**Hand-over after customer visit: circle welder for nozzle joints**

The customer builds pressure vessels and welds nozzles into shells and domed heads. Guiding the torch by hand gives uneven beads and ties up two people. They want a circle welder: a machine that sits on the nozzle, travels round it and carries a submerged-arc torch along the joint.

- **Mounting:** their three-jaw chuck grips the nozzle's bore. It offers a level face with four M12 tapped holes, equally spaced on a 229 mm circle, 150 to 500 mm above the joint's highest point.
- **Joints:** 600 to 1,500 mm in diameter. On heads they are flat. On shells they rise and fall twice a round, by up to 150 mm, and the torch must follow without a hand on it. The torch leans up to 45° toward the nozzle.
- **Travel:** 300 to 1,000 mm/min, either way round, for ten or more passes without stopping to unwind leads.
- **Welding:** 500 A without a break, with 3.2 mm wire. A standard 27 kg coil and at least 8 kg of flux ride on the machine.
- **Connections:** one 120 mm² welding cable, a control lead with eight cores, and a 115 V supply lead with four.
- **Handling:** 180 kg at most without wire and flux, lifted on one crane hook.
- **Safety:** torch settings stay where they are let go. After an emergency stop or a power cut, nothing moves until someone resets it.
- **Surroundings:** indoors, with flux grit everywhere.
- **Volume and cost:** 40 a year, at a factory cost of about €20,000 each, wire feeder included.

The welders set each job themselves at the machine. They don't want to program anything.

## Design

## What the joints ask for

The slowest turn is 300 / (π × 1,500) = 0.064 rpm and the fastest 1,000 / (π × 600) = 0.53 rpm. With 25 mm of wire showing, the torch's tip works from 125 mm below the mounting face to 625 mm, at the bottom of a deep saddle.

I size the brushes and the brass and copper pieces for 600 A. The 120 mm² cable itself carries about 500 A without a break. Three loads matter:

- **Arm out:** everything that rises and falls weighs about 304 N, an estimate to be checked on the scales. If all of it hung at the torch, 1.02 m out, it would tip the machine with 310 N m.
- **Crane:** 160 kg of machine, 27 kg of wire and 10 kg of flux make about 2,000 N.
- **Broken balance spring:** the lift must still work.

## Leads that never wind up

The simplest layout lets the leads wrap round the column. A 20 mm cable on an 82 mm tube takes up π × 102 = 320 mm a turn, so ten passes use 3.2 m, and then someone unwinds it. That fails the brief.

Instead a hollow C45 shaft stands still in the base, and everything else circles it. The leads end at a collector on the shaft: one thick brass ring for welding current and twelve thin ones for the 8 + 4 control and supply cores. Laminate spacers stand 4 mm proud of the thin rings, so the outer surface path between them is 4 + 3 + 4 = 11 mm.

The housing turns on two flange bearings, 440 mm apart between ball rows. The 310 N m loads each with about 700 N and bends the shaft's 45 mm foot to 35 MPa. The flux, 0.44 m out on the arm's side, adds up to 45 N m, and a full coil of wire opposite takes off 127 N m.

## One motor for going round and for rise and fall

A second motor on a programmed slide would follow any curve, but it adds a drive, a controller and programming. A template ring would need a new template for each pair of nozzle and shell. The cost target and the welders' wish decide for a crank driven by the rotation itself.

A 170-tooth gear is clamped to the fixed shaft. The gearmotor's 42-tooth pinion walks round it: 2.9 × 42 / 170 = 0.72 rpm. A 17-tooth pinion rolls on the same gear and turns 10 times an orbit. A 5:1 gearbox makes that two crank turns, which are the joint's two rises.

The crank's throw is set by a screw from 0 to 89 mm, so the stroke is 0 to 178 mm. A scale shows it. Two cup-point screws let the crank be turned on its shaft to match the saddle.

The gear is 7075 aluminium. At the motor's full 40 N m the tooth force is 40,000 / 31.5 = 1,270 N, and the stress 1,270 / (15 × 1.5 × 0.47) = 120 MPa.

## Reaching the joint

A swinging boom would change the torch's heading with every change of diameter. A straight arm changes it by only 13° between the smallest and the largest joint, because the torch runs 110 mm beside the radius, and turning the torch in its clamps corrects that. So the arm slides straight out, by 648 mm. It is a 76 × 25 mm aluminium bar. With 304 N at the mast, 888 mm beyond the last wheel, it bends by about 1.1 mm. In steel it would weigh 18 kg instead of 6.

Arm, lift and mast all run on V-wheels over hardened ways. The wheels are open and roll on narrow edges, where grit doesn't collect.

An M24 screw moves the arm and locks itself. The mast is a 50 × 25 mm tube with a rack and 606 mm of travel. A 30:1 worm sets the torch's lean.

## Weights that stay put

A two-ply constant-force spring of 294 N carries nearly all of the lift, so the crank has only about 10 N left. If one ply breaks, the crank lifts 157 N, which is 14 N m at full throw. The whole drive then needs an estimated 55 N m at the orbit, or 13.6 N m at the motor; this is to be tested.

The mast has its own 105 N spring. Two spring plungers rub on the rack to hold the difference, and a knob locks it.

## 600 A through moving parts

Six brushes of 38 × 19 mm bear on the welding ring: 600 / (6 × 7.22 cm²) = 13.9 A/cm². Each has a constant-force clip and comes out alone at the back. A brass post on a laminate foot collects the current, and 120 mm² cable takes it on to the torch.

The feeder is live. It sits on a laminate sheet, with its bolt heads in laminate cups.

## Wire and flux

The feeder pushes wire through a 1.83 m liner, whose slack stands in a free bow. Flux falls from a hopper of about 8.7 litres through a ball valve and a hose. On the way to the torch the narrowest bore is 16 mm, in the hose barb. Inside the torch the flux runs down round the 19 mm body in a 25 mm bore. That gap is only 3 mm wide, so coarse flux is to be tested.

## Making 40 a year

No piece justifies a large tool.

- **Plates:** mostly 12 mm aluminium, laser-cut, with fitting holes drilled or reamed afterwards.
- **Bars and blocks:** sawn from stock sections, then drilled and tapped.
- **Shaft, rings, screws and most torch pieces:** turned. The shaft's seats are ground.
- **Gears:** hobbed, which asks for run-out beside the teeth.
- **Base, reel arm and hopper:** welded mild steel. The base is faced and bored after welding.
- **Upper guard:** thermoformed ABS, with 3° of draft.
- **Flux body:** investment cast brass, for its slanting inlet.

Motor, gearboxes, feeder and its control, reel, bearings, wheels, springs, brushes, valve and electrical parts are bought.

## Building it from the shaft outward

1. Weld and machine the base, and fix the shaft in it with the lower bearing.
2. Lower the housing on, and fit the upper bearing.
3. Solder the leads to the rings, stack the collector and lock it to the shaft. Add the brushes.
4. Fit the drive, then the gear, and set both meshes.
5. Add controls, slide, carriage, arm, crank, link, mast and torch.
6. Hook on the springs only now, when the slides carry their full weight and are held.
7. Add feeder, guards, reel, hopper and lifting lug.

## Check against the brief

- **Mounting holes:** met, four on 229 mm.
- **Diameter:** met with the torch leaning 45°, when its tip covers circles of 495 to 1,754 mm. Upright it comes in only to 769 mm. For smaller joints its clamp is turned to the rod's inner side, which is to be tested.
- **Rise and fall:** met for stroke, 178 mm. The path isn't exact. The 416 mm link lifts the torch 6.8 mm above mid-height halfway between high and low points, where a 1,500 mm joint 150 mm deep needs 1.5 mm. That 5 mm error must be tried on a weld; if the bead suffers, a slotted yoke on the crank pin has to replace the link, and leaves an error of only 1.5 mm.
- **Face height:** missed by the flux hose. The slides take the tip from 77 to 683 mm below the face at zero throw, and the liner has an estimated 21 mm to spare at its worst, which is too close to count on: its reach must be measured, and the liner lengthened if it pulls. But with the arm right out the hose is taut at about 510 mm. A longer one would sag and choke with the torch high, so deep joints need their own hose, which isn't in the model yet.
- **Travel:** top speed met, 1,350 mm/min on 600 mm, and a forward, brake, reverse switch gives both ways round. Steady running at 9% of full speed is to be tested.
- **Endless passes:** met, as long as the leads come in from overhead, off the cable bar, clear of the circling mast.
- **500 A continuous:** the brushes are sized for 600 A, but the 120 mm² cable has nothing to spare at 500 A; heating is to be tested. Should it run too hot, the machine's own cable needs a larger section, and the customer must be asked about the supply cable.
- **Wire and flux:** met, with a 27 kg reel and about 10 kg of flux at 1.2 kg/l.
- **Connections:** met, twelve rings and one cable inlet.
- **Mass:** about 160 kg by estimate, to be weighed. One lug takes the hook. Two M10 screws in a groove of the shaft hold it, at 2,000 / (2 × 52) = 19 MPa in shear; their bending, the lug's welds and a proof load are still to be worked out. How level the machine hangs is to be tested.
- **Settings hold:** the arm and lean lock themselves. The mast and the torch's clamps rely on friction, to be tested.
- **Stop and power cut:** a no-volt relay with a reset switch; to be tested.
- **Grit:** to be tested. The arm's screw and the mast's rack run bare; if they bind, they need covers.
- **Cost:** not costed, so the €20,000 is open until the parts list is priced, before release. The single motor, the bought units and the plate-and-bar build serve it.

One more trade-off: the arm's 3 mm pitch means 216 handwheel turns from end to end.

design.py (build123d, millimetres) builds the pieces and their assembly, and ends with product, the parts list, where each made piece names the folder of its shop programs. Its other words: bodies: what moves as one, the first standing still; joins: how the copies of a body hold; joints: a tree, each at 0 in the pose drawn; stops: copies that meet at the end of a range; loops: pins that close a linkage; couples: gears, screws, belts and cables; springs: their two ends; cables: drawn only; order: each copy with the way it comes from, and how far; show: about six seconds of the product at work; stands: false if it is held, hung or bolted down; mounted: what a wall, door or bench holds; part_of: the larger machine; carries: the load of its use; yearly: how many are made in a year; spec: the ratings, loads, sizes and flows of such a product; turn: leaves its place by turning. Part 1 of 5:

FILE: design.py
"""Circle welder: a housing circles a fixed shaft and carries a submerged-arc torch round a nozzle."""

from math import acos, cos, degrees, hypot, pi, radians, sin, sqrt, tan

from build123d import *


UP, DOWN, RIGHT, LEFT, BACK, FRONT = (0, 0, 1), (0, 0, -1), (1, 0, 0), (-1, 0, 0), (0, 1, 0), (0, -1, 0)
STANDING, HANGING = (Align.CENTER, Align.CENTER, Align.MIN), (Align.CENTER, Align.CENTER, Align.MAX)
CUT = Mode.SUBTRACT
PITCH = {3: 0.5, 4: 0.7, 5: 0.8, 6: 1, 8: 1.25, 10: 1.5, 12: 1.75, 16: 2, 24: 3}
CLEAR = {3: 3.4, 4: 4.5, 5: 5.5, 6: 6.6, 8: 9, 10: 11, 12: 13.5, 16: 17.5}
HEXAGON = {3: (5.5, 2, 2.4), 4: (7, 2.8, 3.2), 5: (8, 3.5, 4.7), 6: (10, 4, 5.2), 8: (13, 5.3, 6.8), 10: (16, 6.4, 8.4), 12: (18, 7.5, 10.8),
           16: (24, 10, 14.8)}  # across flats, height of a head, height of a nut
CAP = {3: 5.5, 4: 7, 5: 8.5, 6: 10, 8: 13, 10: 16}  # socket heads
WASHER = {6: (18, 6.4, 1.6), 8: (16, 8.4, 1.6), 10: (20, 10.5, 2), 16: (30, 17, 3)}  # outside, bore, thickness; M6 is of the large series
LOCK_WASHER_T = 2.2  # DIN 127 B, M10


def polar(r, angle):
    return r * cos(radians(angle)), r * sin(radians(angle))


def grid(first, second):
    return [(a, b) for a in first for b in second]


def both(size):
    return -size, size


# Heights are measured from the underside of the base, which its chuck holds this far above the weld.
BASE_Z = 384
PLATE = 12

# Base and shaft
BASE_D, BASE_T, HUB_D, HUB_TOP, HUB_SPIGOT = 254, 19, 76, 75, 60
CHUCK_BOLTS = [polar(114.5, a) for a in range(0, 360, 90)]  # the chuck's four M12 holes, PCD 229
CROSS_BOLT_Z = 50
FOOT_D, SHAFT_D, NECK_D, GAS_BORE = 45, 50.8, 38.1, 10  # 2 in bearings, 1 1/2 in keyless bushing
SHAFT_FOOT, SHAFT_PLUG_Z, GAS_PORT_Z, SHOULDER_Z, SHAFT_TOP = 22, 64, 330, 582, 1020
O_RING_Z, O_RING_ROOT, O_RING_CORD = (162, 494), 46, 3

# Housing
BEARING_H, BEARING_FLANGE, BEARING_SPAN, BEARING_SCREW_Z, BEARING_RING_D = 55, 18, 157, 45, 67  # flange units UCFL210-32, for M16 bolts
TUBE_D, TUBE_BORE, TUBE_L, BUSH_D, BUSH_L = 82, 56, 372, 58, 40
LOWER_D, TOP_D, SHAFT_HOLE = 204, 278, 54
LOWER_Z = HUB_TOP + BEARING_H
TUBE_Z = LOWER_Z + PLATE
TOP_Z = TUBE_Z + TUBE_L
DECK_Z = TOP_Z + PLATE
TUBE_SCREWS = [polar(35, a) for a in range(45, 360, 90)]
LOWER_BEARING_BOLTS, UPPER_BEARING_BOLTS = grid(both(BEARING_SPAN / 2), [0]), grid([0], both(BEARING_SPAN / 2))
WELD_GLAND_AT, CORD_GLANDS_AT, DECK_EARTH_AT, GLAND_H = (88, -51), [(92, -83), (67, -86)], (100, 75), {16: 23, 32: 35}

# Collector and brushes
RING_D, RING_T, RINGS, SPACER_D, SPACER_T, WELD_RING_L, SLEEVE_D, STACK_NIP = 108, 5, 12, 116, 3, 95, 48, 2
END_D, END_HUB, END_T, END_FLAT, END_SET_ANGLE, SPACER_FLAT = 106, 12, 10, 23, 135, 28
TIE_R, TIE_SLEEVE_D, TIE_SLEEVE_BORE, RING_HOLE, SOLDER_D = 39, 13, 10.5, 13.2, 2.5
TIE_RODS, WIRE_WAY, SOLDER_AT = grid([0], both(TIE_R)), (-TIE_R, 0), (-TIE_R - 7, 0)
INLET, COLLECTOR_ANGLE = (43, 0), 10  # the inlet's screw lies under one pass in the gear, and its cable under the other
STACK_Z = SHOULDER_Z + END_HUB + END_T
RING_Z = [STACK_Z + SPACER_T + i * (RING_T + SPACER_T) for i in range(RINGS)]
WELD_RING_Z = RING_Z[-1] + RING_T + SPACER_T
STACK_L = WELD_RING_Z + WELD_RING_L + SPACER_T - STACK_Z
POST_X, POST_W, POST_BOLT_Z = 94, 32, 670
INSULATOR_L, INSULATOR_W, INSULATOR_TOP, POST_SEAT, POST_SLOT, POST_SCREW_SEAT, POST_SCREW_ROOM = 66, 40, 36, 30, POST_W + 0.2, 17, 21
INSULATOR_BOLTS, POST_Z = grid(both(23), [0]), DECK_Z + POST_SEAT
CABLE_D, LUG_PALM, LUG_T, BARREL_D, BARREL_X, BARREL_L = 20, 28, 5, 22, 31, 26  # welding cable of 120 mm2, and its tubular lugs
HOLDER_Z, HOLDER_T, HOLDERS, HOLDER_COVER_T, HOLDER_R, HOLDER_BACK = WELD_RING_Z + 11, 25, 3, 4, 110, POST_X + POST_W / 2
BRUSH_ANGLE, BRUSH_W, BRUSH_H, BRUSH_BACK, PIGTAIL_Y, EYE_T = 26, 38, 19, 98, 15, 1.5
CLIP_W, CLIP_T, CLIP_COIL_D, CLIP_HOLE, CLIP_HOLE_X = 20, 0.8, 14, 7, 103
POCKET_X, POCKET_W, POCKET_DEPTH, POCKET_R = (40, HOLDER_R + 10), BRUSH_W + 0.2, BRUSH_H + CLIP_T + 0.2, 6
HOLDER_HEEL = (HOLDER_BACK - HOLDER_R * cos(radians(BRUSH_ANGLE))) / sin(radians(BRUSH_ANGLE))
ATTACH_T, ATTACH_Y = 6, both(10)
ATTACH_SCREWS = [(y, (i + 0.5) * HOLDER_T) for i in range(-1, HOLDERS) for y in ATTACH_Y]  # two into the post, and one for each brush
BRUSH_BLOCK_ANGLE, BRUSH_BLOCK_R, BRUSH_BLOCK_W = -45, 80, 20
CONTROL_BRUSH_AT = [(4.5 * (-1) ** i, z + RING_T / 2) for i, z in enumerate(RING_Z)]  # in two rows, which keep their live heads 5 apart
CONTROL_BRUSH_L, EARTH_BRUSH_L = BRUSH_BLOCK_R + BRUSH_BLOCK_W / 2 - RING_D / 2 + 0.1, 28  # from the ring to the face that each head seats on
STRIP_AT, STRIP_SCREW_Z, TERMINAL_Z = (62, 92), (26, 182), [39 + 10 * i for i in range(14)]

# Gears and drive
MODULE, GEAR_TEETH, MOTOR_TEETH, CAM_TEETH, BACKLASH, CAM_RATIO = 1.5, 170, 42, 17, 0.1, 5
GEAR_Z, GEAR_T, GEAR_BORE, PINION_HUB, SOCKET_RIM = 846, 15, 60.33, 14, 3  # the keyless bushing's 2 3/8 in
GEAR_PASS_D, GEAR_PASSES = 32, [polar(53, 8), polar(53, 48)]  # for the inlet screw's key, and for the welding cable
GEAR_EARTH_AT = (-30, -50)
SOCKETS = {"large": ((-68, 0), 30, 14), "small": ((0, -60), 22, 11)}  # place, shell, half the screw spacing
MOTOR_ANGLE, CAM_PINION_ANGLE, GEARBOX_INPUT_D = 173, 104, 10
MOTOR_X, MOTOR_Y = polar(MODULE * (GEAR_TEETH + MOTOR_TEETH) / 2, MOTOR_ANGLE)
CAM_PINION_X, CAM_PINION_Y = polar(MODULE * (GEAR_TEETH + CAM_TEETH) / 2, CAM_PINION_ANGLE)
MOTOR_Z, MOTOR_FOOT, MOTOR_SHAFT_D, KEY_W, KEY_TOP = 805, 30, 19, 6, 12.3
MOTOR_SCREWS, MOTOR_PLATE_BOLTS = grid((-38, 28), (-61, -14)), grid((-63, 38), (-103, 14))
MAIN_X, END_PLATE_Y, FRAME_TOP = -82, 116, 830
MAIN_FOOT_BOLTS = grid([MAIN_X + PLATE / 2], (-85, 0, 85))
END_FOOT_BOLTS = grid(both(48), [END_PLATE_Y + PLATE / 2])
END_SIDE_BOLTS = grid([END_PLATE_Y + PLATE / 2], (30, 145))

# Guards
GUARD_R, GUARD_T, GUARD_H, GUARD_FROM, GUARD_TO = 141, 1.5, 336, -128, 58
GUARD_SCREW_ANGLES, GUARD_SCREW_Z, GUARD_ANGLE_R, GUARD_FOOT_R = (-104, -26, 47), 12, 139.25, 127
ANGLE_LEG, ANGLE_T, RIVET_HOLE = 20, 5, 3.2
COWL_Z, COWL_H, LOBE_H, COWL_WALL, COWL_OPENING, COWL_DRAFT = 834, 33, 52, 3.2, 232, 3
RIVET_ANGLES, RIVET_Z = (-123, -67, -11, 45), 841

# Cam and link
CRANK_X, CRANK_Z, GEARBOX_Y, GEARBOX_R = CAM_PINION_X + 50, 781, 188, 52
GEARBOX_BOLTS, GEARBOX_HOLE = grid((-58, -12), both(38)), 8.5  # wide holes, to set the cam pinion's mesh
THROW, THROW_MAX = 30, 89
CAM_Y, CAM_W, CAM_BLOCK_H, CAM_END_BACK, CAM_SET_Y = 244, 50, 25, 18, (-36, -24)
CAM_RODS, CAM_ROD_D, CAM_SHAFT_D = grid(both(16), [0]), 10, 16
CAM_TOP, CAM_BOTTOM = CAM_BLOCK_H / 2, -CAM_BLOCK_H / 2 - THROW_MAX  # the end plates' inner faces, from the crank pin
CAM_BASE_SCREWS = grid(both(16), (CAM_BOTTOM - PLATE / 2, CAM_TOP + PLATE / 2))
LINK_Y, LINK_EYE, ROD_END_W, ROD_END_L, LINK_GAP = 286, (CRANK_X, 64), 14, 48, 33

# Lift
BAR_Y, BAR_W, SUPPORT_W, SUPPORT_HOLE_X = 191, 156, 76, both(22.5)
LOWER_SUPPORT_BOLTS, UPPER_SUPPORT_BOLTS = grid(SUPPORT_HOLE_X, [63]), grid(SUPPORT_HOLE_X, [108])
BAR_BOLTS = grid(SUPPORT_HOLE_X, (PLATE / 2, TUBE_L - PLATE / 2))
WAY = {"t": 6, "w": 25, "edge": 8, "screw": 6}
MAST_WAY = {"t": 4, "w": 16, "edge": 5, "screw": 4}
WAY_LAND, WAY_PLAY = 1, 0.05
WHEEL = {"d": 46, "root": 36, "w": 16, "bore": 12, "bolt": 8, "stand": 7}
MAST_WHEEL = {"d": 31, "root": 24, "w": 11, "bore": 9.5, "bolt": 6, "stand": 25.5}
LIFT_WAY_X, LIFT_WAY_HOLES = 71, [16 + 85 * i for i in range(5)]
LIFT_STOP_T, LIFT_STOP_SCREWS = 6, grid(both(60), [BAR_Y + PLATE / 2])
LIFT_WAY_Y = BAR_Y + PLATE + WAY["t"] / 2
CARRIAGE_Y, CARRIAGE_T = LIFT_WAY_Y + WHEEL["w"] / 2 + WHEEL["stand"], 15
DRUM_D, DRUM_L, AXLE_D, TAPE_W, TAPE_END_L, TAPE_SCREWS = 63, 56, 12, 50, 40, both(9.5)
LIFT_TAPE_T, MAST_TAPE_T = 2 * 0.64, 0.5  # two plies carry the lift's 304 N, and one the mast's 91 N and its cables
DRUM_MID = DRUM_L / 2 + 0.5
LIFT_DRUM_Y, LIFT_DRUM_Z, LIFT_TAPE_Z = CARRIAGE_Y - LIFT_TAPE_T - DRUM_D / 2, 640, 104  # below the cam knob's widest sweep


def wheel_offset(way, wheel):
    """From a way's row of screws to the axis of a wheel that runs on it."""
    return way["w"] - way["edge"] + WAY_LAND / 2 + wheel["root"] / 2 + WAY_PLAY


# Arm
ARM_Z, ARM_H, ARM_T, ARM_FROM, ARM_TO, REACH = 331, 76, 25, -148, 1058, 648
ARM_WAY_Z, ARM_WAY_FROM, ARM_WAY_L, ARM_WAY_HOLES = 29, -138, 914, [51 + 203 * i for i in range(5)]
ARM_WHEEL_X, ARM_STOP_Y = 118, 8
ARM_WAY_Y = CARRIAGE_Y + CARRIAGE_T + WHEEL["stand"] + WHEEL["w"] / 2
ARM_Y = ARM_WAY_Y + WAY["t"] / 2
LIFT_WHEELS = grid(both(LIFT_WAY_X + wheel_offset(WAY, WHEEL)), (-45, 57))
ARM_WHEELS = grid(both(ARM_WHEEL_X), both(ARM_WAY_Z + wheel_offset(WAY, WHEEL)))
ARM_WAY_BOLTS = grid([ARM_WAY_FROM + x for x in ARM_WAY_HOLES], both(ARM_WAY_Z))
ARM_STOP_X = (ARM_WHEEL_X + sqrt((WHEEL["d"] / 2) ** 2 - (ARM_WHEELS[1][1] - ARM_H / 2 - 8) ** 2)
              + sqrt((CAP[8] / 2) ** 2 - (ARM_STOP_Y + WAY["t"] / 2 - WHEEL["w"] / 2) ** 2))  # where a head meets a rim
ARM_STOPS = grid((-ARM_STOP_X, ARM_STOP_X + REACH), [ARM_STOP_Y])
PILLOW_X, PILLOW_H, PILLOW_W, PILLOW_SCREW_Z, PAD_T, PILLOW_SET_X = (-119, 755), 30, 30, both(25.4), 16, 20
FEED_Y, FEED_D, JOURNAL_D, HANDWHEEL_X, HANDWHEEL_BORE = ARM_Y + ARM_T + PAD_T + PILLOW_H, 24, 20, 784, 16
NUT_X, NUT_DEPTH, NUT_BOLT_Z = 52, 40, both(64)

# Mast
MAST_X, MAST_Y, MAST_W, MAST_D, MAST_WALL, MAST_L, MAST_Z = 1006, 327.5, 50, 25, 4, 838, -115
HEAD_Z, HEAD_H, SPRING_BAR_T = 318, 182, 20  # the mast's carriage
HEAD_Y, MAST_BACK = ARM_Y + ARM_T + SPRING_BAR_T, MAST_Y + MAST_D / 2
HEAD_BOLTS = [(-19, 2), (32, 13), (32, -13)]
MAST_WAY_X, MAST_WAY_HOLES = 17.5, [44 + 150 * i for i in range(6)]
MAST_WHEELS, STANDOFF_D = grid(both(MAST_WAY_X + wheel_offset(MAST_WAY, MAST_WHEEL)), both(76)), 24
RACK_MODULE, RACK_TEETH, RACK_LINE, RACK_BACK, RACK_W, RACK_FROM, RACK_TO = 1, 20, 1, -10, 20, -370, 336
RACK_GAPS = range(-117, 107)
RACK_SCREWS = grid([-5], [73 + 114.3 * i for i in range(7)])
PINION_X, PINION_Y, PINION_W, PINION_PLATE_Y, PINION_PLATE_H, KNOB_Y = RACK_LINE + RACK_MODULE * RACK_TEETH / 2, 348, 13, 368, 80, 444
PINION_BOLTS, PINION_GUARD_SCREWS = grid([46], both(22)), grid((14, 32), [PLATE / 2])
DRAG_D, DRAG_L, DRAG_AT = 16, 32, grid([RACK_BACK / 2], both(26))  # spring plungers that rub on the rack
END_HOLE_Z, END_HOLE_X, MAST_STOP_Z = 10, 13, 800
BLOCK_FROM, BLOCK_TO, BLOCK_H, BLOCK_CLAMP_Z, SLIT, ANCHOR_T, ANCHOR_SCREW_Z = -96, 52, 38, -16, 2, 8, (-29, -9)
MAST_DRUM_X = BLOCK_TO + ANCHOR_T + MAST_TAPE_T + DRUM_D / 2
MAST_UP = HEAD_Z - HEAD_H / 2 - MAST_Z - END_HOLE_Z - CAP[6] / 2
MAST_DOWN = (MAST_Z + MAST_STOP_Z - CAP[6] / 2 - HEAD_Z - MAST_WHEELS[-1][1]
             - sqrt((STANDOFF_D / 2) ** 2 - (MAST_WHEELS[-1][0] - MAST_W / 2 - 6) ** 2))

# Torch mount and torch
ROD_X, ROD_Z, ROD_D, ROD_FROM, ROD_L = 933, -201, 22, 33, 413
TILT_Y, TILT_WALL, TILT_BOLT_X, TILT_RATIO = 384, 8, (17, 32), 30
WORM_AT, WORM_KNOB_X, WORM_SET_Y = (25, -30), 40, 55
WORM_SCREWS, LOCK_SCREWS, LOCK_T, LOCK_W, LOCK_LEVER_Z = grid(both(28), [-38]), grid(both(14), [-28]), 20, 42, 20
CLAMP_T, CLAMP_W, CLAMP_REACH, CLAMP_WASHER = 3, 36, 26, 3
TORCH_X, TORCH_Y, TORCH_Z, TORCH_D = 1016.5, 110, -225, 51
STUB_Z = ROD_Z + ROD_D + 2 * CLAMP_T + CLAMP_WASHER
STUB_L, STUB_SPIGOT, STRAP_H, STRAP_T, STRAP_EAR, STRAP_END, STUD_Y = 60, 16, 38, 4, 12, 44, both(34)
INSULATOR_H, BODY_D, BODY_TOP, BODY_TIP, WIRE_BORE, LUG_HOLE_X = 72, 19, 40, -105, 5, 45
FLUX_TOP, FLUX_THREAD_Z, FLUX_END, FLUX_D, FLUX_BORE, FLUX_THREAD, FLUX_PITCH, THUMB_Z = -20, -120, -133, 34, 25, 32, 1.5, -25
PLUG_PIN_Z, LINER_SCREW_Z = FLUX_TOP + 4, (45, 14)
FLUX_INLET = Location((0, -31, -51), (25, 0, 0))

# Wire feed and reel
FEEDER_AT, FEEDER_FOOT_Y, FEEDER_OUT, ROLL_Z = (20, -354, 801), 189, 64, -21
BRACKET_Y, BRACKET_W, BRACKET_H, BRACKET_FOOT, SHIELD_T = -162, 102, 204, 52, 3
FEEDER_BOLTS, BRACKET_BOLTS = grid(both(30), (110, 174)), grid(both(30), [42])
CUP_D, CUP_H, CUP_FLOOR, CUP_SUNK, CUP_SPIGOT = 22, 11, 3, 7, 12  # insulating bushes round the feeder's live bolts
FEED_CONTROL_AT, FEED_CONTROL_BOLTS = (128, -418), grid((-45, 50), (-395, -135))
SHUNT_STUDS = grid([-27], (170, 110))
METER_Z, DIAL_Y, DIAL_Z = (74, 201), 161, (97, 165)
STACK_BOLTS, REEL_FOOT_L = grid(both(35), [-76]), 110
REEL_ARM_T, REEL_ARM_R, REEL_ARM_W, REEL_ARM_L, REEL_BEND_FROM, REEL_BEND_TO = 10, 15, 76, 531, 200, 300
REEL_RISE, REEL_TILT, REEL_ARM_AT = 23, 43, (0, -96, 242)
REEL_ARM_PLANE = Plane(REEL_ARM_AT, x_dir=(-cos(radians(REEL_RISE)), 0, sin(radians(REEL_RISE))), z_dir=BACK)
REEL_WING = Pos(0, 0, REEL_ARM_R) * Rot(-REEL_TILT, 0, 0) * Pos(0, 0, -REEL_ARM_R)
REEL_HUB = REEL_ARM_PLANE.location * REEL_WING * Pos(REEL_ARM_L, -REEL_ARM_W / 2)

# Flux hopper
HOPPER_X, HOPPER_Y, HOPPER_Z, HOPPER_D, HOPPER_T, SHELL_L, CONE_H, RIM_T = 442, -83, 1132, 188, 1.5, 295, 118, 2
CONE_SKIRT, CONE_NOSE, CONE_BLEND, NECK_L = 8, 40, 6, 27
PIPE_D, PIPE_PITCH, VALVE_L, VALVE_SOCKET = 26.44, 1.814, 62, 14  # G3/4
VALVE_Z = -SHELL_L - CONE_H - NECK_L - VALVE_L / 2
SCREEN_Z, SCREEN_T, HANDLE_D, HANDLE_SPAN, HANDLE_H, HANDLE_R, HANDLE_ANGLE = -24, 2, 10, 134, 46, 15, 30
SUPPORT_X, SUPPORT_TOP, SUPPORT_BAR_W, SUPPORT_TAIL, SUPPORT_R = 243, 1068, 50, -60, 18
HOOP_ROD, HOOP_R, HOOP_BEND, HOOP_POST_X, HOOP_ARC = 12, 100.5, 18, 276, 336
HOOP_BLOCK_L, HOOP_BLOCK_W, HOOP_BLOCK_H, HOOP_BLOCK_SCREWS, HOOP_LEVER_X = 54, 38, 25, both(11), 46

# Controls
CASE_AT, CASE_L, CASE_W, CASE_H, CASE_T, CASE_LIP = (119, 124, 268), 178, 88, 209, 1.5, 16
COVER_SIDE_SCREWS, COVER_TOP_SCREWS = grid((-9, 9 - CASE_L), (28, 105, 182)), [(-12, 35)]
CASE_HANGERS = grid((-140, -36), both(18))
DISPLAY_Z, DISPLAY_SCREWS, POT_AT, SELECTOR_AT, TOGGLE_AT, LAMP_AT = 163, grid(both(22), both(13)), (0, 121), (0, 73), (-23, 32), (23, 32)
FUSES_AT, GLANDS_AT, BOARD_AT, BOARD_SCREW_Z, EARTH_AT = grid(both(14), [30]), grid(both(14), [65]) + [(-14, 95)], (-105, 125), both(48), (-150, 50)
RESISTOR_AT, RESISTOR_SCREWS, PANEL_KNOB_SCREW_Z = (-90, 35), [(-9, -10.5), (9, 10.5)], 10.5
STOP_AT, STOP_BUTTON_Z, STOP_SCREWS, STOP_GLANDS = (118, 16.5), -36, grid([-32], (-36, -6)), [(-34, -30), (34, -80)]
CONTROL_BOLTS, CONTROL_SPACER_T = grid((68, 92), [44]), 25
HANGER_Z = TOP_Z - CONTROL_SPACER_T - PLATE

# Lifting lug and cable bar
LUG_Z, LUG_TOP, LUG_D, LUG_SLEEVE_L, LUG_SCREW_Z, LUG_GROOVE_D, LUG_ANGLE = 891, 1092, 51, 79, 40, 26, -22
LUG_BAR_W, LUG_BAR_T = 25, 10
SOCKET_D, SOCKET_L, SOCKET_DEPTH, SOCKET_SCREW_Z = 23, 120, 90, 105
SOCKET_PLACE = Location((-42, -LUG_D / 2 - LUG_BAR_T - SOCKET_D / 2, 102), (0, 46, 0))
CABLE_BAR_D, CABLE_BAR_L, HOOK_BEND, HOOK_LEAD, HOOK_R, HOOK_ARC, HOOK_TAIL, HOOK_ANGLE = 16, 925, 24, 6, 38, 190, 36, -30

CRADLE_D, CRADLE_R, CRADLE_LEG, CRADLE_Z, CRADLE_ANGLE = 10, 35, 40, 417, 123


# Features that many pieces share

def spots(way, level, points):
    """Places on the face at this level that looks along way; points are the other two coordinates."""
    k = [abs(c) for c in way].index(1)
    return [Plane((*p[:k], level, *p[k:]), z_dir=way).location for p in points]


def radial(r, z, angles):
    return [Rot(0, 0, a) * spots(RIGHT, r, [(0, z)])[0] for a in angles]


def holes(d, depth, places):
    with Locations(*places):
        Cylinder(d / 2, depth, align=HANGING, mode=CUT)


def bosses(d, height, places):
    with Locations(*places):
        Cylinder(d / 2, height, align=STANDING)


def tapped(d, depth, places):
    """Blind tapped holes, drilled three pitches deeper than their thread."""
    holes(d, depth, places)
    holes(round(d - PITCH[d] + 0.01, 1), depth + 3 * PITCH[d], places)


def countersunk(d, depth, places):
    holes(CLEAR[d], depth, places)
    with Locations(*places):
        Cone(d / 2, 1.12 * d, 0.62 * d, align=HANGING, mode=CUT)


def circles(d, points, mode=CUT):
    with Locations(*points):
        Circle(d / 2, mode=mode)


def panel(x, y, r=0, mode=Mode.ADD):
    """A rectangle in a sketch, between two values of each coordinate."""
    with Locations((sum(x) / 2, sum(y) / 2)):
        if r:
            RectangleRounded(x[1] - x[0], y[1] - y[0], r, mode=mode)
        else:
            Rectangle(x[1] - x[0], y[1] - y[0], mode=mode)


def block(x, y, z, mode=Mode.ADD):
    with Locations((x[0], y[0], z[0])):
        Box(x[1] - x[0], y[1] - y[0], z[1] - z[0], align=Align.MIN, mode=mode)


def turned(*corners, zero=0, mode=Mode.ADD):
    """Revolves an outline of (diameter, z) corners about z."""
    with BuildSketch(Plane.XZ) as section:
        Polygon(*[(d / 2, z - zero) for d, z in corners], align=None)
    revolve(section.sketch, Axis.Z, mode=mode)


def prism(flats, z, height, sides=6, mode=Mode.ADD):
    with BuildSketch(Plane.XY.offset(z)) as outline:
        RegularPolygon(flats / 2, sides, major_radius=False)
    extrude(outline.sketch, height, mode=mode)


def bent_path(moves, start=Plane.XY):
    """A centre line that sets out along z: lengths, and (turn, angle, radius) bends toward x after the turn."""
    edges, here = [], start.location
    for move in moves:
        if isinstance(move, tuple):
            turn, angle, r = move
            here *= Rot(0, 0, turn)
            arc = [here * Pos(r, 0, 0) * Rot(0, angle * f, 0) * Pos(-r, 0, 0) for f in (0, 0.5, 1)]
            edges.append(Edge.make_three_point_arc(*[p.position for p in arc]))
            here = arc[-1]
        else:
            edges.append(Edge.make_line(here.position, (here * Pos(0, 0, move)).position))
            here *= Pos(0, 0, move)
    return Wire(edges)


def gear_outline(module, teeth):
    """Involute teeth of 20 degrees, the first on x."""
    pitch_r = module * teeth / 2
    base_r, root_r, tip_r = pitch_r * cos(radians(20)), pitch_r - 1.25 * module, pitch_r + module

    def half_angle(r):
        a = acos(min(1, base_r / r))
        return degrees((pi * module - BACKLASH) / 4 / pitch_r + tan(radians(20)) - radians(20) - tan(a) + a)

    start_r = max(base_r, root_r)
    with BuildSketch() as outline:
        with BuildLine():
            for a in [360 * i / teeth for i in range(teeth)]:
                rise, fall = ([polar(r, a + s * half_angle(r)) for r in (start_r, pitch_r, tip_r)] for s in (-1, 1))
                foot = polar(root_r, a + half_angle(root_r))
                ThreePointArc(*rise)
                Line(rise[2], fall[2])
                ThreePointArc(*fall)
                Line(foot, polar(root_r, a + 360 / teeth - half_angle(root_r)))
                if base_r > root_r:
                    Line(fall[0], foot)
                    Line(polar(root_r, a - half_angle(root_r)), rise[0])
        make_face()
    return outline.sketch


def make_tube(outside, inside, length):
    with BuildPart() as tube:
        with BuildSketch():
            Circle(outside / 2)
            Circle(inside / 2, mode=CUT)
        extrude(amount=length)
    return tube.part


def make_bent_rod(d, moves):
    with BuildPart() as rod:
        with BuildSketch():
            Circle(d / 2)
        sweep(path=bent_path(moves))
    return rod.part


# Base, shaft and housing

SHAFT_SEATS = FOOT_D - 0.03, SHAFT_D - 0.02, NECK_D
SHAFT_GROOVES = [(O_RING_ROOT, z, 4) for z in O_RING_Z] + [(LUG_GROOVE_D, LUG_Z + LUG_SCREW_Z, 12), (36, 982, 14)]  # root, height, width


def make_base_plate():
    with BuildPart() as plate:
        with BuildSketch():
            Circle(BASE_D / 2)
            Circle(HUB_SPIGOT / 2 + 0.25, mode=CUT)
            circles(CLEAR[12], CHUCK_BOLTS)
        extrude(amount=BASE_T)
    return plate.part


def make_base_hub():
    h = HUB_TOP - BASE_T
    with BuildPart() as hub:
        turned((FOOT_D, -10), (HUB_SPIGOT, -10), (HUB_SPIGOT, 0), (HUB_D, 0), (HUB_D, h - 1), (HUB_D - 2, h), (FOOT_D, h))
        holes(12.2, HUB_D, radial(HUB_D / 2, CROSS_BOLT_Z - BASE_T, [0]))
        holes(10, HUB_D / 2, radial(HUB_D / 2, CROSS_BOLT_Z - BASE_T, [90]))
    return hub.part


def make_shaft():
    foot, seat, neck = SHAFT_SEATS
    with BuildPart() as shaft:
        turned((14, SHAFT_FOOT), (foot - 2, SHAFT_FOOT), (foot, SHAFT_FOOT + 1), (foot, HUB_TOP), (seat, HUB_TOP),
               (seat, SHOULDER_Z - 2), (seat - 2, SHOULDER_Z), (neck, SHOULDER_Z), (neck, SHAFT_TOP - 1), (neck - 2, SHAFT_TOP),
               (GAS_BORE, SHAFT_TOP), (GAS_BORE, SHAFT_PLUG_Z), (14, SHAFT_PLUG_Z), zero=SHAFT_FOOT)
        tapped(12, 16, spots(UP, SHAFT_TOP - SHAFT_FOOT, [(0, 0)]) + spots(DOWN, SHAFT_PLUG_Z - SHAFT_FOOT, [(0, 0)]))
        for d, z, w in SHAFT_GROOVES:
            turned((d, z - w / 2), (60, z - w / 2), (60, z + w / 2), (d, z + w / 2), zero=SHAFT_FOOT, mode=CUT)
        holes(12.2, FOOT_D, radial(FOOT_D / 2, CROSS_BOLT_Z - SHAFT_FOOT, [0]))
        holes(5.5, SHAFT_D / 2, radial(SHAFT_D / 2, GAS_PORT_Z - SHAFT_FOOT, [0]))  # gas port
    return shaft.part


def make_housing_tube():
    with BuildPart() as tube:
        add(make_tube(TUBE_D, TUBE_BORE, TUBE_L))
        holes(BUSH_D, BUSH_L, spots(UP, TUBE_L, [(0, 0)]) + spots(DOWN, 0, [(0, 0)]))
        tapped(6, 16, spots(UP, TUBE_L, TUBE_SCREWS) + spots(DOWN, 0, TUBE_SCREWS))
        holes(10, TUBE_D / 2, radial(TUBE_D / 2, GAS_PORT_Z - TUBE_Z, [180]))  # gas outlet
    return tube.part


def make_housing_bush():  # the O-rings seal in it
    bore, outside = SHAFT_D + 0.2, BUSH_D + 0.08
    with BuildPart() as bush:
        turned((bore + 1.5, 0), (outside - 1, 0), (outside, 1), (outside, BUSH_L - 1), (outside - 1, BUSH_L),
               (bore + 1.5, BUSH_L), (bore, BUSH_L - 2), (bore, 2))
    return bush.part


def make_lower_plate():
    with BuildPart() as plate:
        with BuildSketch():
            Circle(LOWER_D / 2)
            Circle(SHAFT_HOLE / 2, mode=CUT)
            circles(CLEAR[16], LOWER_BEARING_BOLTS)
            circles(CLEAR[8], LOWER_SUPPORT_BOLTS)
            circles(CLEAR[10], STACK_BOLTS)
        extrude(amount=PLATE)
        countersunk(6, PLATE, spots(DOWN, 0, TUBE_SCREWS))
    return plate.part


def make_top_plate():  # inside the guard
    with BuildPart() as plate:
        with BuildSketch():
            Circle(TOP_D / 2)
            Circle(SHAFT_HOLE / 2, mode=CUT)
            circles(CLEAR[16], UPPER_BEARING_BOLTS)
            circles(8, UPPER_SUPPORT_BOLTS + [(FEEDER_AT[0] + x, BRACKET_Y + y) for x, y in BRACKET_BOLTS])
            circles(CLEAR[6], MAIN_FOOT_BOLTS + END_FOOT_BOLTS + [STRIP_AT])
            circles(CLEAR[8], CONTROL_BOLTS + [polar(BRUSH_BLOCK_R, BRUSH_BLOCK_ANGLE)])
            circles(5, [polar(GUARD_FOOT_R, a) for a in GUARD_SCREW_ANGLES] + [DECK_EARTH_AT])
            circles(CLEAR[8], [(POST_X + x, y) for x, y in INSULATOR_BOLTS])
            circles(32, [WELD_GLAND_AT])  # M32 x 1.5
            circles(16, CORD_GLANDS_AT)  # M16 x 1.5
        extrude(amount=PLATE)
        countersunk(6, PLATE, spots(UP, PLATE, TUBE_SCREWS))
    return plate.part


# Collector and brushes

def collector_disc(d, t, wire_way=RING_HOLE):
    """A ring or a spacer. The tie rods' sleeves key it to the collector's ends."""
    with BuildPart() as disc:
        with BuildSketch():
            Circle(d / 2)
            Circle(SLEEVE_D / 2 + 0.1, mode=CUT)
            circles(RING_HOLE, TIE_RODS)
            circles(wire_way, [WIRE_WAY])
        extrude(amount=t)
    return disc.part


def make_control_ring():  # its PTFE lead is soldered into the notch before the rings are stacked
    with BuildPart() as ring:
        add(collector_disc(RING_D, RING_T))
        holes(SOLDER_D, RING_T, spots(UP, RING_T, [SOLDER_AT]))
    return ring.part


def make_ring_spacer():  # stands proud of the rings as a barrier, and keeps the leads off their edges
    return collector_disc(SPACER_D, SPACER_T, TIE_SLEEVE_BORE)


def make_notched_spacer():  # bares the welding ring for the inlet lug
    with BuildPart() as spacer:
        add(collector_disc(SPACER_D, SPACER_T))
        block((SPACER_FLAT, SPACER_D), both(SPACER_D), (0, SPACER_T), CUT)
    return spacer.part


def make_welding_ring():
    with BuildPart() as ring:
        add(collector_disc(RING_D, WELD_RING_L))
        tapped(10, 22, spots(UP, WELD_RING_L, [INLET]))
    return ring.part


def make_collector_sleeve():  # short of the stack, so that the tie rods clamp the rings
    return make_tube(SLEEVE_D, 39, STACK_L - STACK_NIP)


def make_tie_sleeve():  # bonded into the lower end, so that the stack is built on it
    return make_tube(TIE_SLEEVE_D, TIE_SLEEVE_BORE, STACK_L + 2 * END_T - STACK_NIP)


def make_wire_sleeve():  # takes the leads through the welding ring and the upper end
    return make_tube(TIE_SLEEVE_D, TIE_SLEEVE_BORE, WELD_RING_L + SPACER_T + END_T + END_HUB / 2)


def make_collector_end():  # its flat stands 6 clear of the inlet lug
    bore, h = NECK_D + 0.1, END_T + END_HUB
    with BuildPart() as end:
        turned((bore, 0), (END_D, 0), (END_D, END_T), (54, END_T), (54, h), (bore, h))
        block((END_FLAT, END_D), both(END_D), (0, h), CUT)
        holes(RING_HOLE, END_T, spots(UP, END_T, [*TIE_RODS, WIRE_WAY]))
        holes(6, 20, radial(27, END_T + END_HUB / 2, [END_SET_ANGLE]))
    return end.part


def make_brush_post():
    length = HOLDER_Z - POST_Z
    with BuildPart() as post:
        Box(POST_W, POST_W, length, align=STANDING)
        tapped(10, 24, spots(DOWN, 0, [(0, 0)]))
        tapped(12, 24, spots(UP, length, [(0, 0)]))
        tapped(10, 21, spots(FRONT, -POST_W / 2, [(0, POST_BOLT_Z - POST_Z)]))
        tapped(6, 12, spots(RIGHT, POST_W / 2, [(y, length + z) for y, z in ATTACH_SCREWS[:2]]))
    return post.part


def make_post_insulator():  # the post's live screw is shut inside it; two other bolts hold it to the top plate
    with BuildPart() as foot:
        Box(INSULATOR_L, INSULATOR_W, INSULATOR_TOP, align=STANDING)
        block(both(POST_SLOT / 2), both(INSULATOR_W), (POST_SEAT, INSULATOR_TOP), CUT)
        holes(POST_SCREW_ROOM, POST_SCREW_SEAT, spots(DOWN, 0, [(0, 0)]))
        holes(CLEAR[10], POST_SEAT, spots(DOWN, 0, [(0, 0)]))
        tapped(8, 20, spots(DOWN, 0, INSULATOR_BOLTS))
    return foot.part


def make_attachment_bar():  # squares the holders to the post, and takes the pigtails' current to it
    with BuildPart() as bar:
        block((0, ATTACH_T), both(POST_W / 2), (-HOLDER_T, HOLDERS * HOLDER_T))
        holes(CLEAR[6], ATTACH_T, spots(RIGHT, ATTACH_T, ATTACH_SCREWS))
    return bar.part


def make_holder_cover(t=HOLDER_COVER_T):
    with BuildPart() as cover:
        with BuildSketch() as outline:
            corners = [Vector(x, y).rotate(Axis.Z, BRUSH_ANGLE) for x, y in ((52, 26), (HOLDER_R, 26), (HOLDER_R, -HOLDER_HEEL))]
            Polygon(*[(p.X, -p.Y) for p in corners], *[(p.X, p.Y) for p in corners[::-1]], align=None)
            fillet(outline.vertices().filter_by_position(Axis.X, 60, 140), 6)
            Circle(RING_D / 2 + 3, mode=CUT)
            circles(CLEAR[12], [(POST_X, 0)])
        extrude(amount=t)
    return cover.part


def make_brush_holder():  # its pockets are open at the back, so that each brush comes out alone
    pockets = [Rot(0, 0, a) for a in both(BRUSH_ANGLE)]
    with BuildPart() as holder:
        add(make_holder_cover(HOLDER_T))
        with BuildSketch(Plane.XY.offset(HOLDER_T)):
            with Locations(*pockets):
                panel(POCKET_X, both(POCKET_W / 2), POCKET_R)
        extrude(amount=-POCKET_DEPTH, mode=CUT)
        holes(CLIP_HOLE, HOLDER_T, [pocket * Pos(CLIP_HOLE_X, 0, HOLDER_T) for pocket in pockets])
        tapped(6, 10, spots(RIGHT, HOLDER_BACK, grid(ATTACH_Y, [HOLDER_T / 2])))
    return holder.part


def make_brush_block():
    with BuildPart() as bar:
        Box(BRUSH_BLOCK_W, BRUSH_BLOCK_W, WELD_RING_Z + 4 - DECK_Z, align=STANDING)
        holes(5, BRUSH_BLOCK_W, spots(RIGHT, BRUSH_BLOCK_W / 2, [(y, z - DECK_Z) for y, z in CONTROL_BRUSH_AT]))
        tapped(8, 22, spots(DOWN, 0, [(0, 0)]))
    return bar.part


def make_strip_support():
    with BuildPart() as bar:
        Box(PLATE, 20, STRIP_SCREW_Z[1] + 10, align=STANDING)
        holes(4, PLATE, spots(RIGHT, PLATE / 2, grid([0], STRIP_SCREW_Z)))
        tapped(6, 15, spots(DOWN, 0, [(0, 0)]))
    return bar.part


# Drive

def make_main_gear():
    with BuildPart() as gear:
        with BuildSketch():
            add(gear_outline(MODULE, GEAR_TEETH))
            Circle(GEAR_BORE / 2, mode=CUT)
            circles(GEAR_PASS_D, GEAR_PASSES)
            circles(6.6, [(22, 89), (-35, 89)])
            for (x, y), shell, screw in SOCKETS.values():
                circles(shell - 2 * SOCKET_RIM, [(x, y)])
                circles(3, [(x + a, y + b) for a, b in grid(both(screw), both(screw))])
        extrude(amount=GEAR_T)
        tapped(5, 9, spots(DOWN, 0, [GEAR_EARTH_AT]))
    return gear.part


def make_motor_pinion():
    with BuildPart() as pinion:
        extrude(gear_outline(MODULE, MOTOR_TEETH), GEAR_T + 1)
        Cylinder(22, PINION_HUB, align=HANGING)
        holes(MOTOR_SHAFT_D, 40, spots(UP, 20, [(0, 0)]))
        block((0, KEY_TOP), both(KEY_W / 2), (-20, 20), CUT)
        holes(6, 20, radial(22, -PINION_HUB / 2, [180]))
    return pinion.part


def make_cam_pinion():
    with BuildPart() as pinion:
        extrude(gear_outline(MODULE, CAM_TEETH), GEAR_T + 1)
        Cylinder(10.5, PINION_HUB, align=HANGING)
        holes(GEARBOX_INPUT_D, 40, spots(UP, 20, [(0, 0)]))
        holes(5, 10, radial(10.5, -PINION_HUB / 2, [0]))
    return pinion.part


def make_main_plate():
    with BuildPart() as plate:
        with BuildSketch(Plane.YZ):
            panel((-102, 204), (0, FRAME_TOP - DECK_Z), 3)
            circles(10, [(MOTOR_Y + y, MOTOR_Z - DECK_Z + z) for y, z in MOTOR_PLATE_BOLTS])
            circles(5, [(0, RING_Z[-1] + RING_T / 2 - DECK_Z)])  # for the second brush on the earth ring
            circles(GEARBOX_HOLE, [(GEARBOX_Y + y, CRANK_Z - DECK_Z + z) for y, z in GEARBOX_BOLTS])
            circles(CLEAR[6], END_SIDE_BOLTS + [(LIFT_DRUM_Y, LIFT_DRUM_Z - DECK_Z)])
        extrude(amount=PLATE)
        tapped(6, 16, spots(DOWN, 0, [(PLATE / 2, y) for _, y in MAIN_FOOT_BOLTS]))
    return plate.part


def make_end_plate():  # closes the collector's back, up to the gearbox
    x = MAIN_X + PLATE
    with BuildPart() as plate:
        with BuildSketch(Plane.XZ):
            panel((x, 66), (0, CRANK_Z - GEARBOX_R - 1.5 - DECK_Z), 3)
        extrude(amount=-PLATE)
        tapped(6, 16, spots(DOWN, 0, [(x, PLATE / 2) for x, _ in END_FOOT_BOLTS]))
        tapped(6, 16, spots(LEFT, x, [(PLATE / 2, z) for _, z in END_SIDE_BOLTS]))
    return plate.part


def make_motor_plate():  # nuts on both its sides set the mesh
    with BuildPart() as plate:
        with BuildSketch(Plane.YZ):
            panel((-77, 52), (-117, 27), 3)
            circles(CLEAR[6], MOTOR_SCREWS)
            circles(CLEAR[10], MOTOR_PLATE_BOLTS)
        extrude(amount=PLATE)
    return plate.part


# Guards

def make_lower_guard():
    with BuildPart() as guard:
        with BuildSketch(Plane.XZ.rotated((0, 0, GUARD_FROM))):
            panel((GUARD_R - GUARD_T, GUARD_R), (0, GUARD_H))
        revolve(axis=Axis.Z, revolution_arc=GUARD_TO - GUARD_FROM)
        holes(CLEAR[5], 5, radial(GUARD_R + 1, PLATE + GUARD_SCREW_Z, GUARD_SCREW_ANGLES))
        holes(RIVET_HOLE, 5, radial(GUARD_R + 1, RIVET_Z - TOP_Z, RIVET_ANGLES))
    return guard.part


def cowl_form(wall, below=0):
    """The upper guard as a solid: its inside, or with a wall its outside. The lobe covers both pinions."""
    grow = wall + below * tan(radians(COWL_DRAFT))
    with BuildSketch(Plane.XY.offset(-below)) as plan:
        Polygon((-207, 46), (-207, -30), (0, -30), (27, 102), (-40, 169), align=None)
        fillet(plan.vertices().group_by(Axis.X)[0], 45)
        fillet(plan.vertices().group_by(Axis.Y)[-1], 14)
        if grow:
            offset(amount=grow)
        Circle(123 - grow, mode=CUT)
        fillet([v for v in plan.vertices() if abs(hypot(v.X, v.Y) - 123 + grow) < 0.01], 5 + grow)
    with BuildPart() as form:
        extrude(plan.sketch, LOBE_H + wall + below, taper=COWL_DRAFT)
        fillet(form.edges().group_by(Axis.Z)[-1], 1.5 + wall)
        with BuildPart():
            with BuildSketch(Plane.XY.offset(-below)):
                Circle(GUARD_R + 0.9 + grow)
            fillet(extrude(amount=COWL_H + wall + below, taper=COWL_DRAFT).edges().group_by(Axis.Z)[-1], 3 + wall)
    return form.part


def make_upper_guard():
    with BuildPart() as guard:
        add(cowl_form(COWL_WALL))
        add(cowl_form(0), mode=CUT)
        holes(COWL_OPENING, LOBE_H, spots(UP, LOBE_H, [(0, 0)]))
        holes(RIVET_HOLE, 8, radial(GUARD_R + 6, RIVET_Z - COWL_Z, RIVET_ANGLES))
    return guard.part


def make_guard_angle():
    with BuildPart() as angle:
        with BuildSketch(Plane.XZ):
            panel((-ANGLE_LEG, 0), (0, ANGLE_LEG))
            panel((-ANGLE_LEG, -ANGLE_T), (ANGLE_T, ANGLE_LEG), mode=CUT)
        extrude(amount=8, both=True)
        holes(5, ANGLE_T, spots(RIGHT, 0, [(0, GUARD_SCREW_Z)]))
        holes(CLEAR[5], ANGLE_T, spots(UP, ANGLE_T, [(GUARD_FOOT_R - GUARD_ANGLE_R, 0)]))
    return angle.part

# Cam: a crank whose throw is set by a screw

def make_cam_block():  # two cup-point set screws hold it at any angle, which times the cam to the saddle
    with BuildPart() as body:
        block(both(CAM_W / 2), (-44, CAM_END_BACK - 2), both(CAM_BLOCK_H / 2))
        holes(CAM_ROD_D, CAM_BLOCK_H, spots(UP, CAM_BLOCK_H / 2, CAM_RODS))
        holes(10, CAM_BLOCK_H, spots(UP, CAM_BLOCK_H / 2, [(0, 0)]))
        holes(CAM_SHAFT_D, 30, spots(FRONT, -44, [(0, 0)]))
        holes(8, CAM_W / 2, spots(RIGHT, CAM_W / 2, grid(CAM_SET_Y, [0])))
    return body.part


def make_cam_end():
    with BuildPart() as plate:
        block(both(CAM_W / 2), (-12, CAM_END_BACK), (0, PLATE))
        holes(CAM_ROD_D, PLATE, spots(UP, PLATE, CAM_RODS))
        holes(8, PLATE, spots(UP, PLATE, [(0, 0)]))
        holes(4, 12, spots(FRONT, -12, [(x, PLATE / 2) for x, _ in CAM_RODS]))
        tapped(5, 9, spots(BACK, CAM_END_BACK, [(x, PLATE / 2) for x, _ in CAM_RODS]))
    return plate.part


def make_cam_rod():
    with BuildPart() as rod:
        Cylinder(CAM_ROD_D / 2 - 0.025, CAM_TOP - CAM_BOTTOM + 2 * PLATE, align=STANDING)
    return rod.part


def cam_ticks():
    """The scale that the block's lower edge reads: a tick for each 10 mm of stroke, as (x from, x to, z)."""
    return [(20 if i % 2 else 16, 27, -CAM_BLOCK_H / 2 - 5 * i) for i in range(THROW_MAX // 5 + 1)]


def make_cam_base():
    with BuildPart() as plate:
        with BuildSketch(Plane.XZ):
            panel(both(28), (CAM_BOTTOM - PLATE - 2, CAM_TOP + PLATE + 2), 2)
            Circle(5, mode=CUT)
        extrude(amount=-PLATE)
        countersunk(5, PLATE, spots(BACK, PLATE, CAM_BASE_SCREWS))
        with BuildSketch(Plane.XZ):
            for x0, x1, z in cam_ticks():
                panel((x0, x1), (z - 0.18, z + 0.18))
        extrude(amount=-0.3, mode=CUT)
    return plate.part


def make_cam_screw():  # its shoulders lie between the end plates
    low, high, end = CAM_BOTTOM + 0.1, CAM_TOP - 0.1, 7.95
    with BuildPart() as screw:
        turned((0, low - 11), (7, low - 11), (end, low - 10.5), (end, low), (10, low), (10, high), (end, high),
               (end, high + 33.5), (7, high + 34), (0, high + 34))
    return screw.part


def make_link():  # right-hand threads at both ends
    length = CRANK_Z + THROW - ARM_Z - LINK_EYE[1] - 2 * LINK_GAP
    with BuildPart() as link:
        Cylinder(8, length, align=STANDING)
        tapped(10, 24, spots(DOWN, 0, [(0, 0)]) + spots(UP, length, [(0, 0)]))
    return link.part


def make_crank_spacer():
    return make_tube(14, 10.5, LINK_Y - ROD_END_W / 2 - CAM_Y - CAM_END_BACK - PLATE)


def make_link_spacer():
    length = LINK_Y - ROD_END_W / 2 - CARRIAGE_Y - CARRIAGE_T
    with BuildPart() as spacer:
        turned((10.5, 0), (22, 0), (22, length - 6), (14, length - 2), (14, length), (10.5, length))
    return spacer.part


# Lift and arm

def make_bar_support():
    with BuildPart() as plate:
        with BuildSketch():
            panel(both(SUPPORT_W / 2), (24, BAR_Y))
            Circle(TUBE_D / 2 + 0.1, mode=CUT)
            circles(36, UPPER_BEARING_BOLTS[1:])
            circles(8, LOWER_SUPPORT_BOLTS)
            circles(CLEAR[8], UPPER_SUPPORT_BOLTS + grid(SUPPORT_HOLE_X, [153]))
        extrude(amount=PLATE)
        tapped(6, 20, spots(BACK, BAR_Y, grid(SUPPORT_HOLE_X, [PLATE / 2])))
    return plate.part


def make_slide_bar():
    with BuildPart() as bar:
        with BuildSketch(Plane.XZ):
            panel(both(BAR_W / 2), (0, TUBE_L))
            circles(CLEAR[6], BAR_BOLTS)
            circles(6, grid(both(LIFT_WAY_X), LIFT_WAY_HOLES))
        extrude(amount=-PLATE)
        tapped(5, 12, [p for way, z in ((DOWN, 0), (UP, TUBE_L)) for p in spots(way, z, [(x, y - BAR_Y) for x, y in LIFT_STOP_SCREWS])])
    return bar.part


def make_way(way, length, places):
    """A hardened strip along x, with a vee of 90 degrees toward y."""
    t, back, tip = way["t"] / 2, -way["edge"], way["w"] - way["edge"]
    flank = t - WAY_LAND / 2
    with BuildPart() as strip:
        with BuildSketch(Plane.YZ):
            Polygon((back, -t), (tip - flank, -t), (tip, flank - t), (tip, t - flank), (tip - flank, t), (back, t), align=None)
        extrude(amount=length)
        holes(CLEAR[way["screw"]], 2 * t, spots(UP, t, grid(places, [0])))
    return strip.part


def make_lift_way():
    return make_way(WAY, TUBE_L, LIFT_WAY_HOLES)


def make_arm_way():
    return make_way(WAY, ARM_WAY_L, ARM_WAY_HOLES)


def make_mast_way():
    return make_way(MAST_WAY, MAST_L, MAST_WAY_HOLES)


def make_lift_stop():  # keeps the carriage on its ways when the link is off
    with BuildPart() as tab:
        with BuildSketch():
            panel((-8, 34), (-6, 12), 2)
            Circle(CLEAR[5] / 2, mode=CUT)
        extrude(amount=LIFT_STOP_T)
    return tab.part


def make_carriage():
    tape_x = MAIN_X - DRUM_MID
    with BuildPart() as plate:
        with BuildSketch(Plane.XZ) as outline:
            panel(both(136), both(78))
            panel((-136, tape_x + TAPE_W / 2), (0, LIFT_TAPE_Z + TAPE_END_L / 2))
            fillet(outline.vertices(), 4)
            circles(8, LIFT_WHEELS + ARM_WHEELS + grid([NUT_X], NUT_BOLT_Z))
            circles(10, [LINK_EYE])
            circles(5, [(tape_x + x, LIFT_TAPE_Z) for x in TAPE_SCREWS])
        extrude(amount=-CARRIAGE_T)
    return plate.part


def make_spring_axle():
    with BuildPart() as axle:
        turned((0, 0), (AXLE_D, 0), (AXLE_D, 2 * DRUM_MID), (20, 2 * DRUM_MID), (20, 2 * DRUM_MID + 3), (0, 2 * DRUM_MID + 3))
        tapped(6, 18, spots(DOWN, 0, [(0, 0)]))
    return axle.part


def make_arm():
    with BuildPart() as bar:
        block((ARM_FROM, ARM_TO), (0, ARM_T), both(ARM_H / 2))
        tapped(6, 13, spots(FRONT, 0, ARM_WAY_BOLTS))
        countersunk(8, ARM_T, spots(FRONT, 0, grid(PILLOW_X, PILLOW_SCREW_Z)))  # under the ways
        holes(13, ARM_T, spots(FRONT, 0, grid(PILLOW_X, [0])))
        holes(CLEAR[6], ARM_T, spots(FRONT, 0, [(MAST_X + x, HEAD_Z - ARM_Z + z) for x, z in HEAD_BOLTS]))
        holes(CLEAR[6], ARM_T, spots(FRONT, 0, grid((935, 1037), [14])))
        tapped(8, 15, spots(UP, ARM_H / 2, ARM_STOPS) + spots(DOWN, -ARM_H / 2, ARM_STOPS))
    return bar.part


def make_pillow_pad():  # stands the handwheel off the arm
    with BuildPart() as pad:
        with BuildSketch(Plane.XZ):
            Rectangle(PILLOW_W, ARM_H)
            circles(CLEAR[8], grid([0], PILLOW_SCREW_Z))
        extrude(amount=-PAD_T)
    return pad.part


def make_lead_screw():
    journal, end = JOURNAL_D - 0.02, HANDWHEEL_BORE - 0.02
    z0, z1, z2, z3 = PILLOW_X[0] - 25, PILLOW_X[0] + 16, PILLOW_X[1] - 16, HANDWHEEL_X
    with BuildPart() as screw:
        turned((0, z0), (journal - 2, z0), (journal, z0 + 1), (journal, z1), (21, z1), (FEED_D, z1 + 1.5), (FEED_D, z2 - 1.5), (21, z2),
               (journal, z2), (journal, z3), (end, z3), (end, z3 + 29), (end - 2, z3 + 30), (0, z3 + 30))
    return screw.part


def make_lead_nut():
    with BuildPart() as nut:
        Box(25, NUT_DEPTH, 152)
        holes(FEED_D, 25, spots(RIGHT, 12.5, [(0, 0)]))
        holes(CLEAR[8], NUT_DEPTH, spots(BACK, NUT_DEPTH / 2, grid([0], NUT_BOLT_Z)))
    return nut.part


def make_nut_post():
    return make_tube(20, CLEAR[8], FEED_Y - NUT_DEPTH / 2 - CARRIAGE_Y - CARRIAGE_T)


# Mast

def make_spring_bar():
    with BuildPart() as bar:
        with BuildSketch(Plane.XZ):
            panel((-79, 111), both(22), 4)
            circles(CLEAR[6], HEAD_BOLTS + [(MAST_DRUM_X, 0)])
        extrude(amount=SPRING_BAR_T)
    return bar.part


def make_mast_carriage():
    with BuildPart() as plate:
        with BuildSketch(Plane.XZ):
            panel((-59, 57), both(HEAD_H / 2), 5)
            circles(6, MAST_WHEELS + HEAD_BOLTS + PINION_BOLTS)
            circles(5.5, [(-22, 66), *grid([30], (-78, -53, 53, 78))])
        extrude(amount=-PLATE)
    return plate.part


def make_mast():
    ends = grid((-END_HOLE_X, 0, END_HOLE_X), (END_HOLE_Z, MAST_L - END_HOLE_Z))
    with BuildPart() as tube:
        with BuildSketch():
            Rectangle(MAST_W, MAST_D)
            Rectangle(MAST_W - 2 * MAST_WALL, MAST_D - 2 * MAST_WALL, mode=CUT)
        extrude(amount=MAST_L)
        holes(CLEAR[6], MAST_D, spots(FRONT, -MAST_D / 2, ends))
        holes(10, MAST_WALL, spots(FRONT, -MAST_D / 2, RACK_SCREWS))  # the rack's screws go in here
        holes(CLEAR[4], MAST_WALL, spots(BACK, MAST_D / 2, RACK_SCREWS))
        holes(4, MAST_WALL, spots(BACK, MAST_D / 2, grid(both(MAST_WAY_X), MAST_WAY_HOLES)))
        holes(CLEAR[6], MAST_WALL, spots(RIGHT, MAST_W / 2, [(0, z) for _, z in RACK_SCREWS[:2]]))
        holes(CLEAR[6], MAST_WALL, spots(LEFT, -MAST_W / 2, [(0, MAST_STOP_Z)]))
    return tube.part


def make_rack():
    m, slope = RACK_MODULE, tan(radians(20))
    gap = (pi * m + BACKLASH) / 4
    with BuildPart() as rack:
        with BuildSketch(Plane.XZ):
            panel((RACK_BACK, RACK_LINE + m), (RACK_FROM, RACK_TO))
            with Locations(*[(RACK_LINE, k * pi * m) for k in RACK_GAPS]):
                Polygon(*[(x * m, s * (gap + x * m * slope)) for x, s in ((-1.25, -1), (1, -1), (1, 1), (-1.25, 1))], align=None, mode=CUT)
        extrude(amount=-RACK_W)
        tapped(4, 11, spots(FRONT, 0, [(x, z + MAST_Z - HEAD_Z) for x, z in RACK_SCREWS]))
    return rack.part
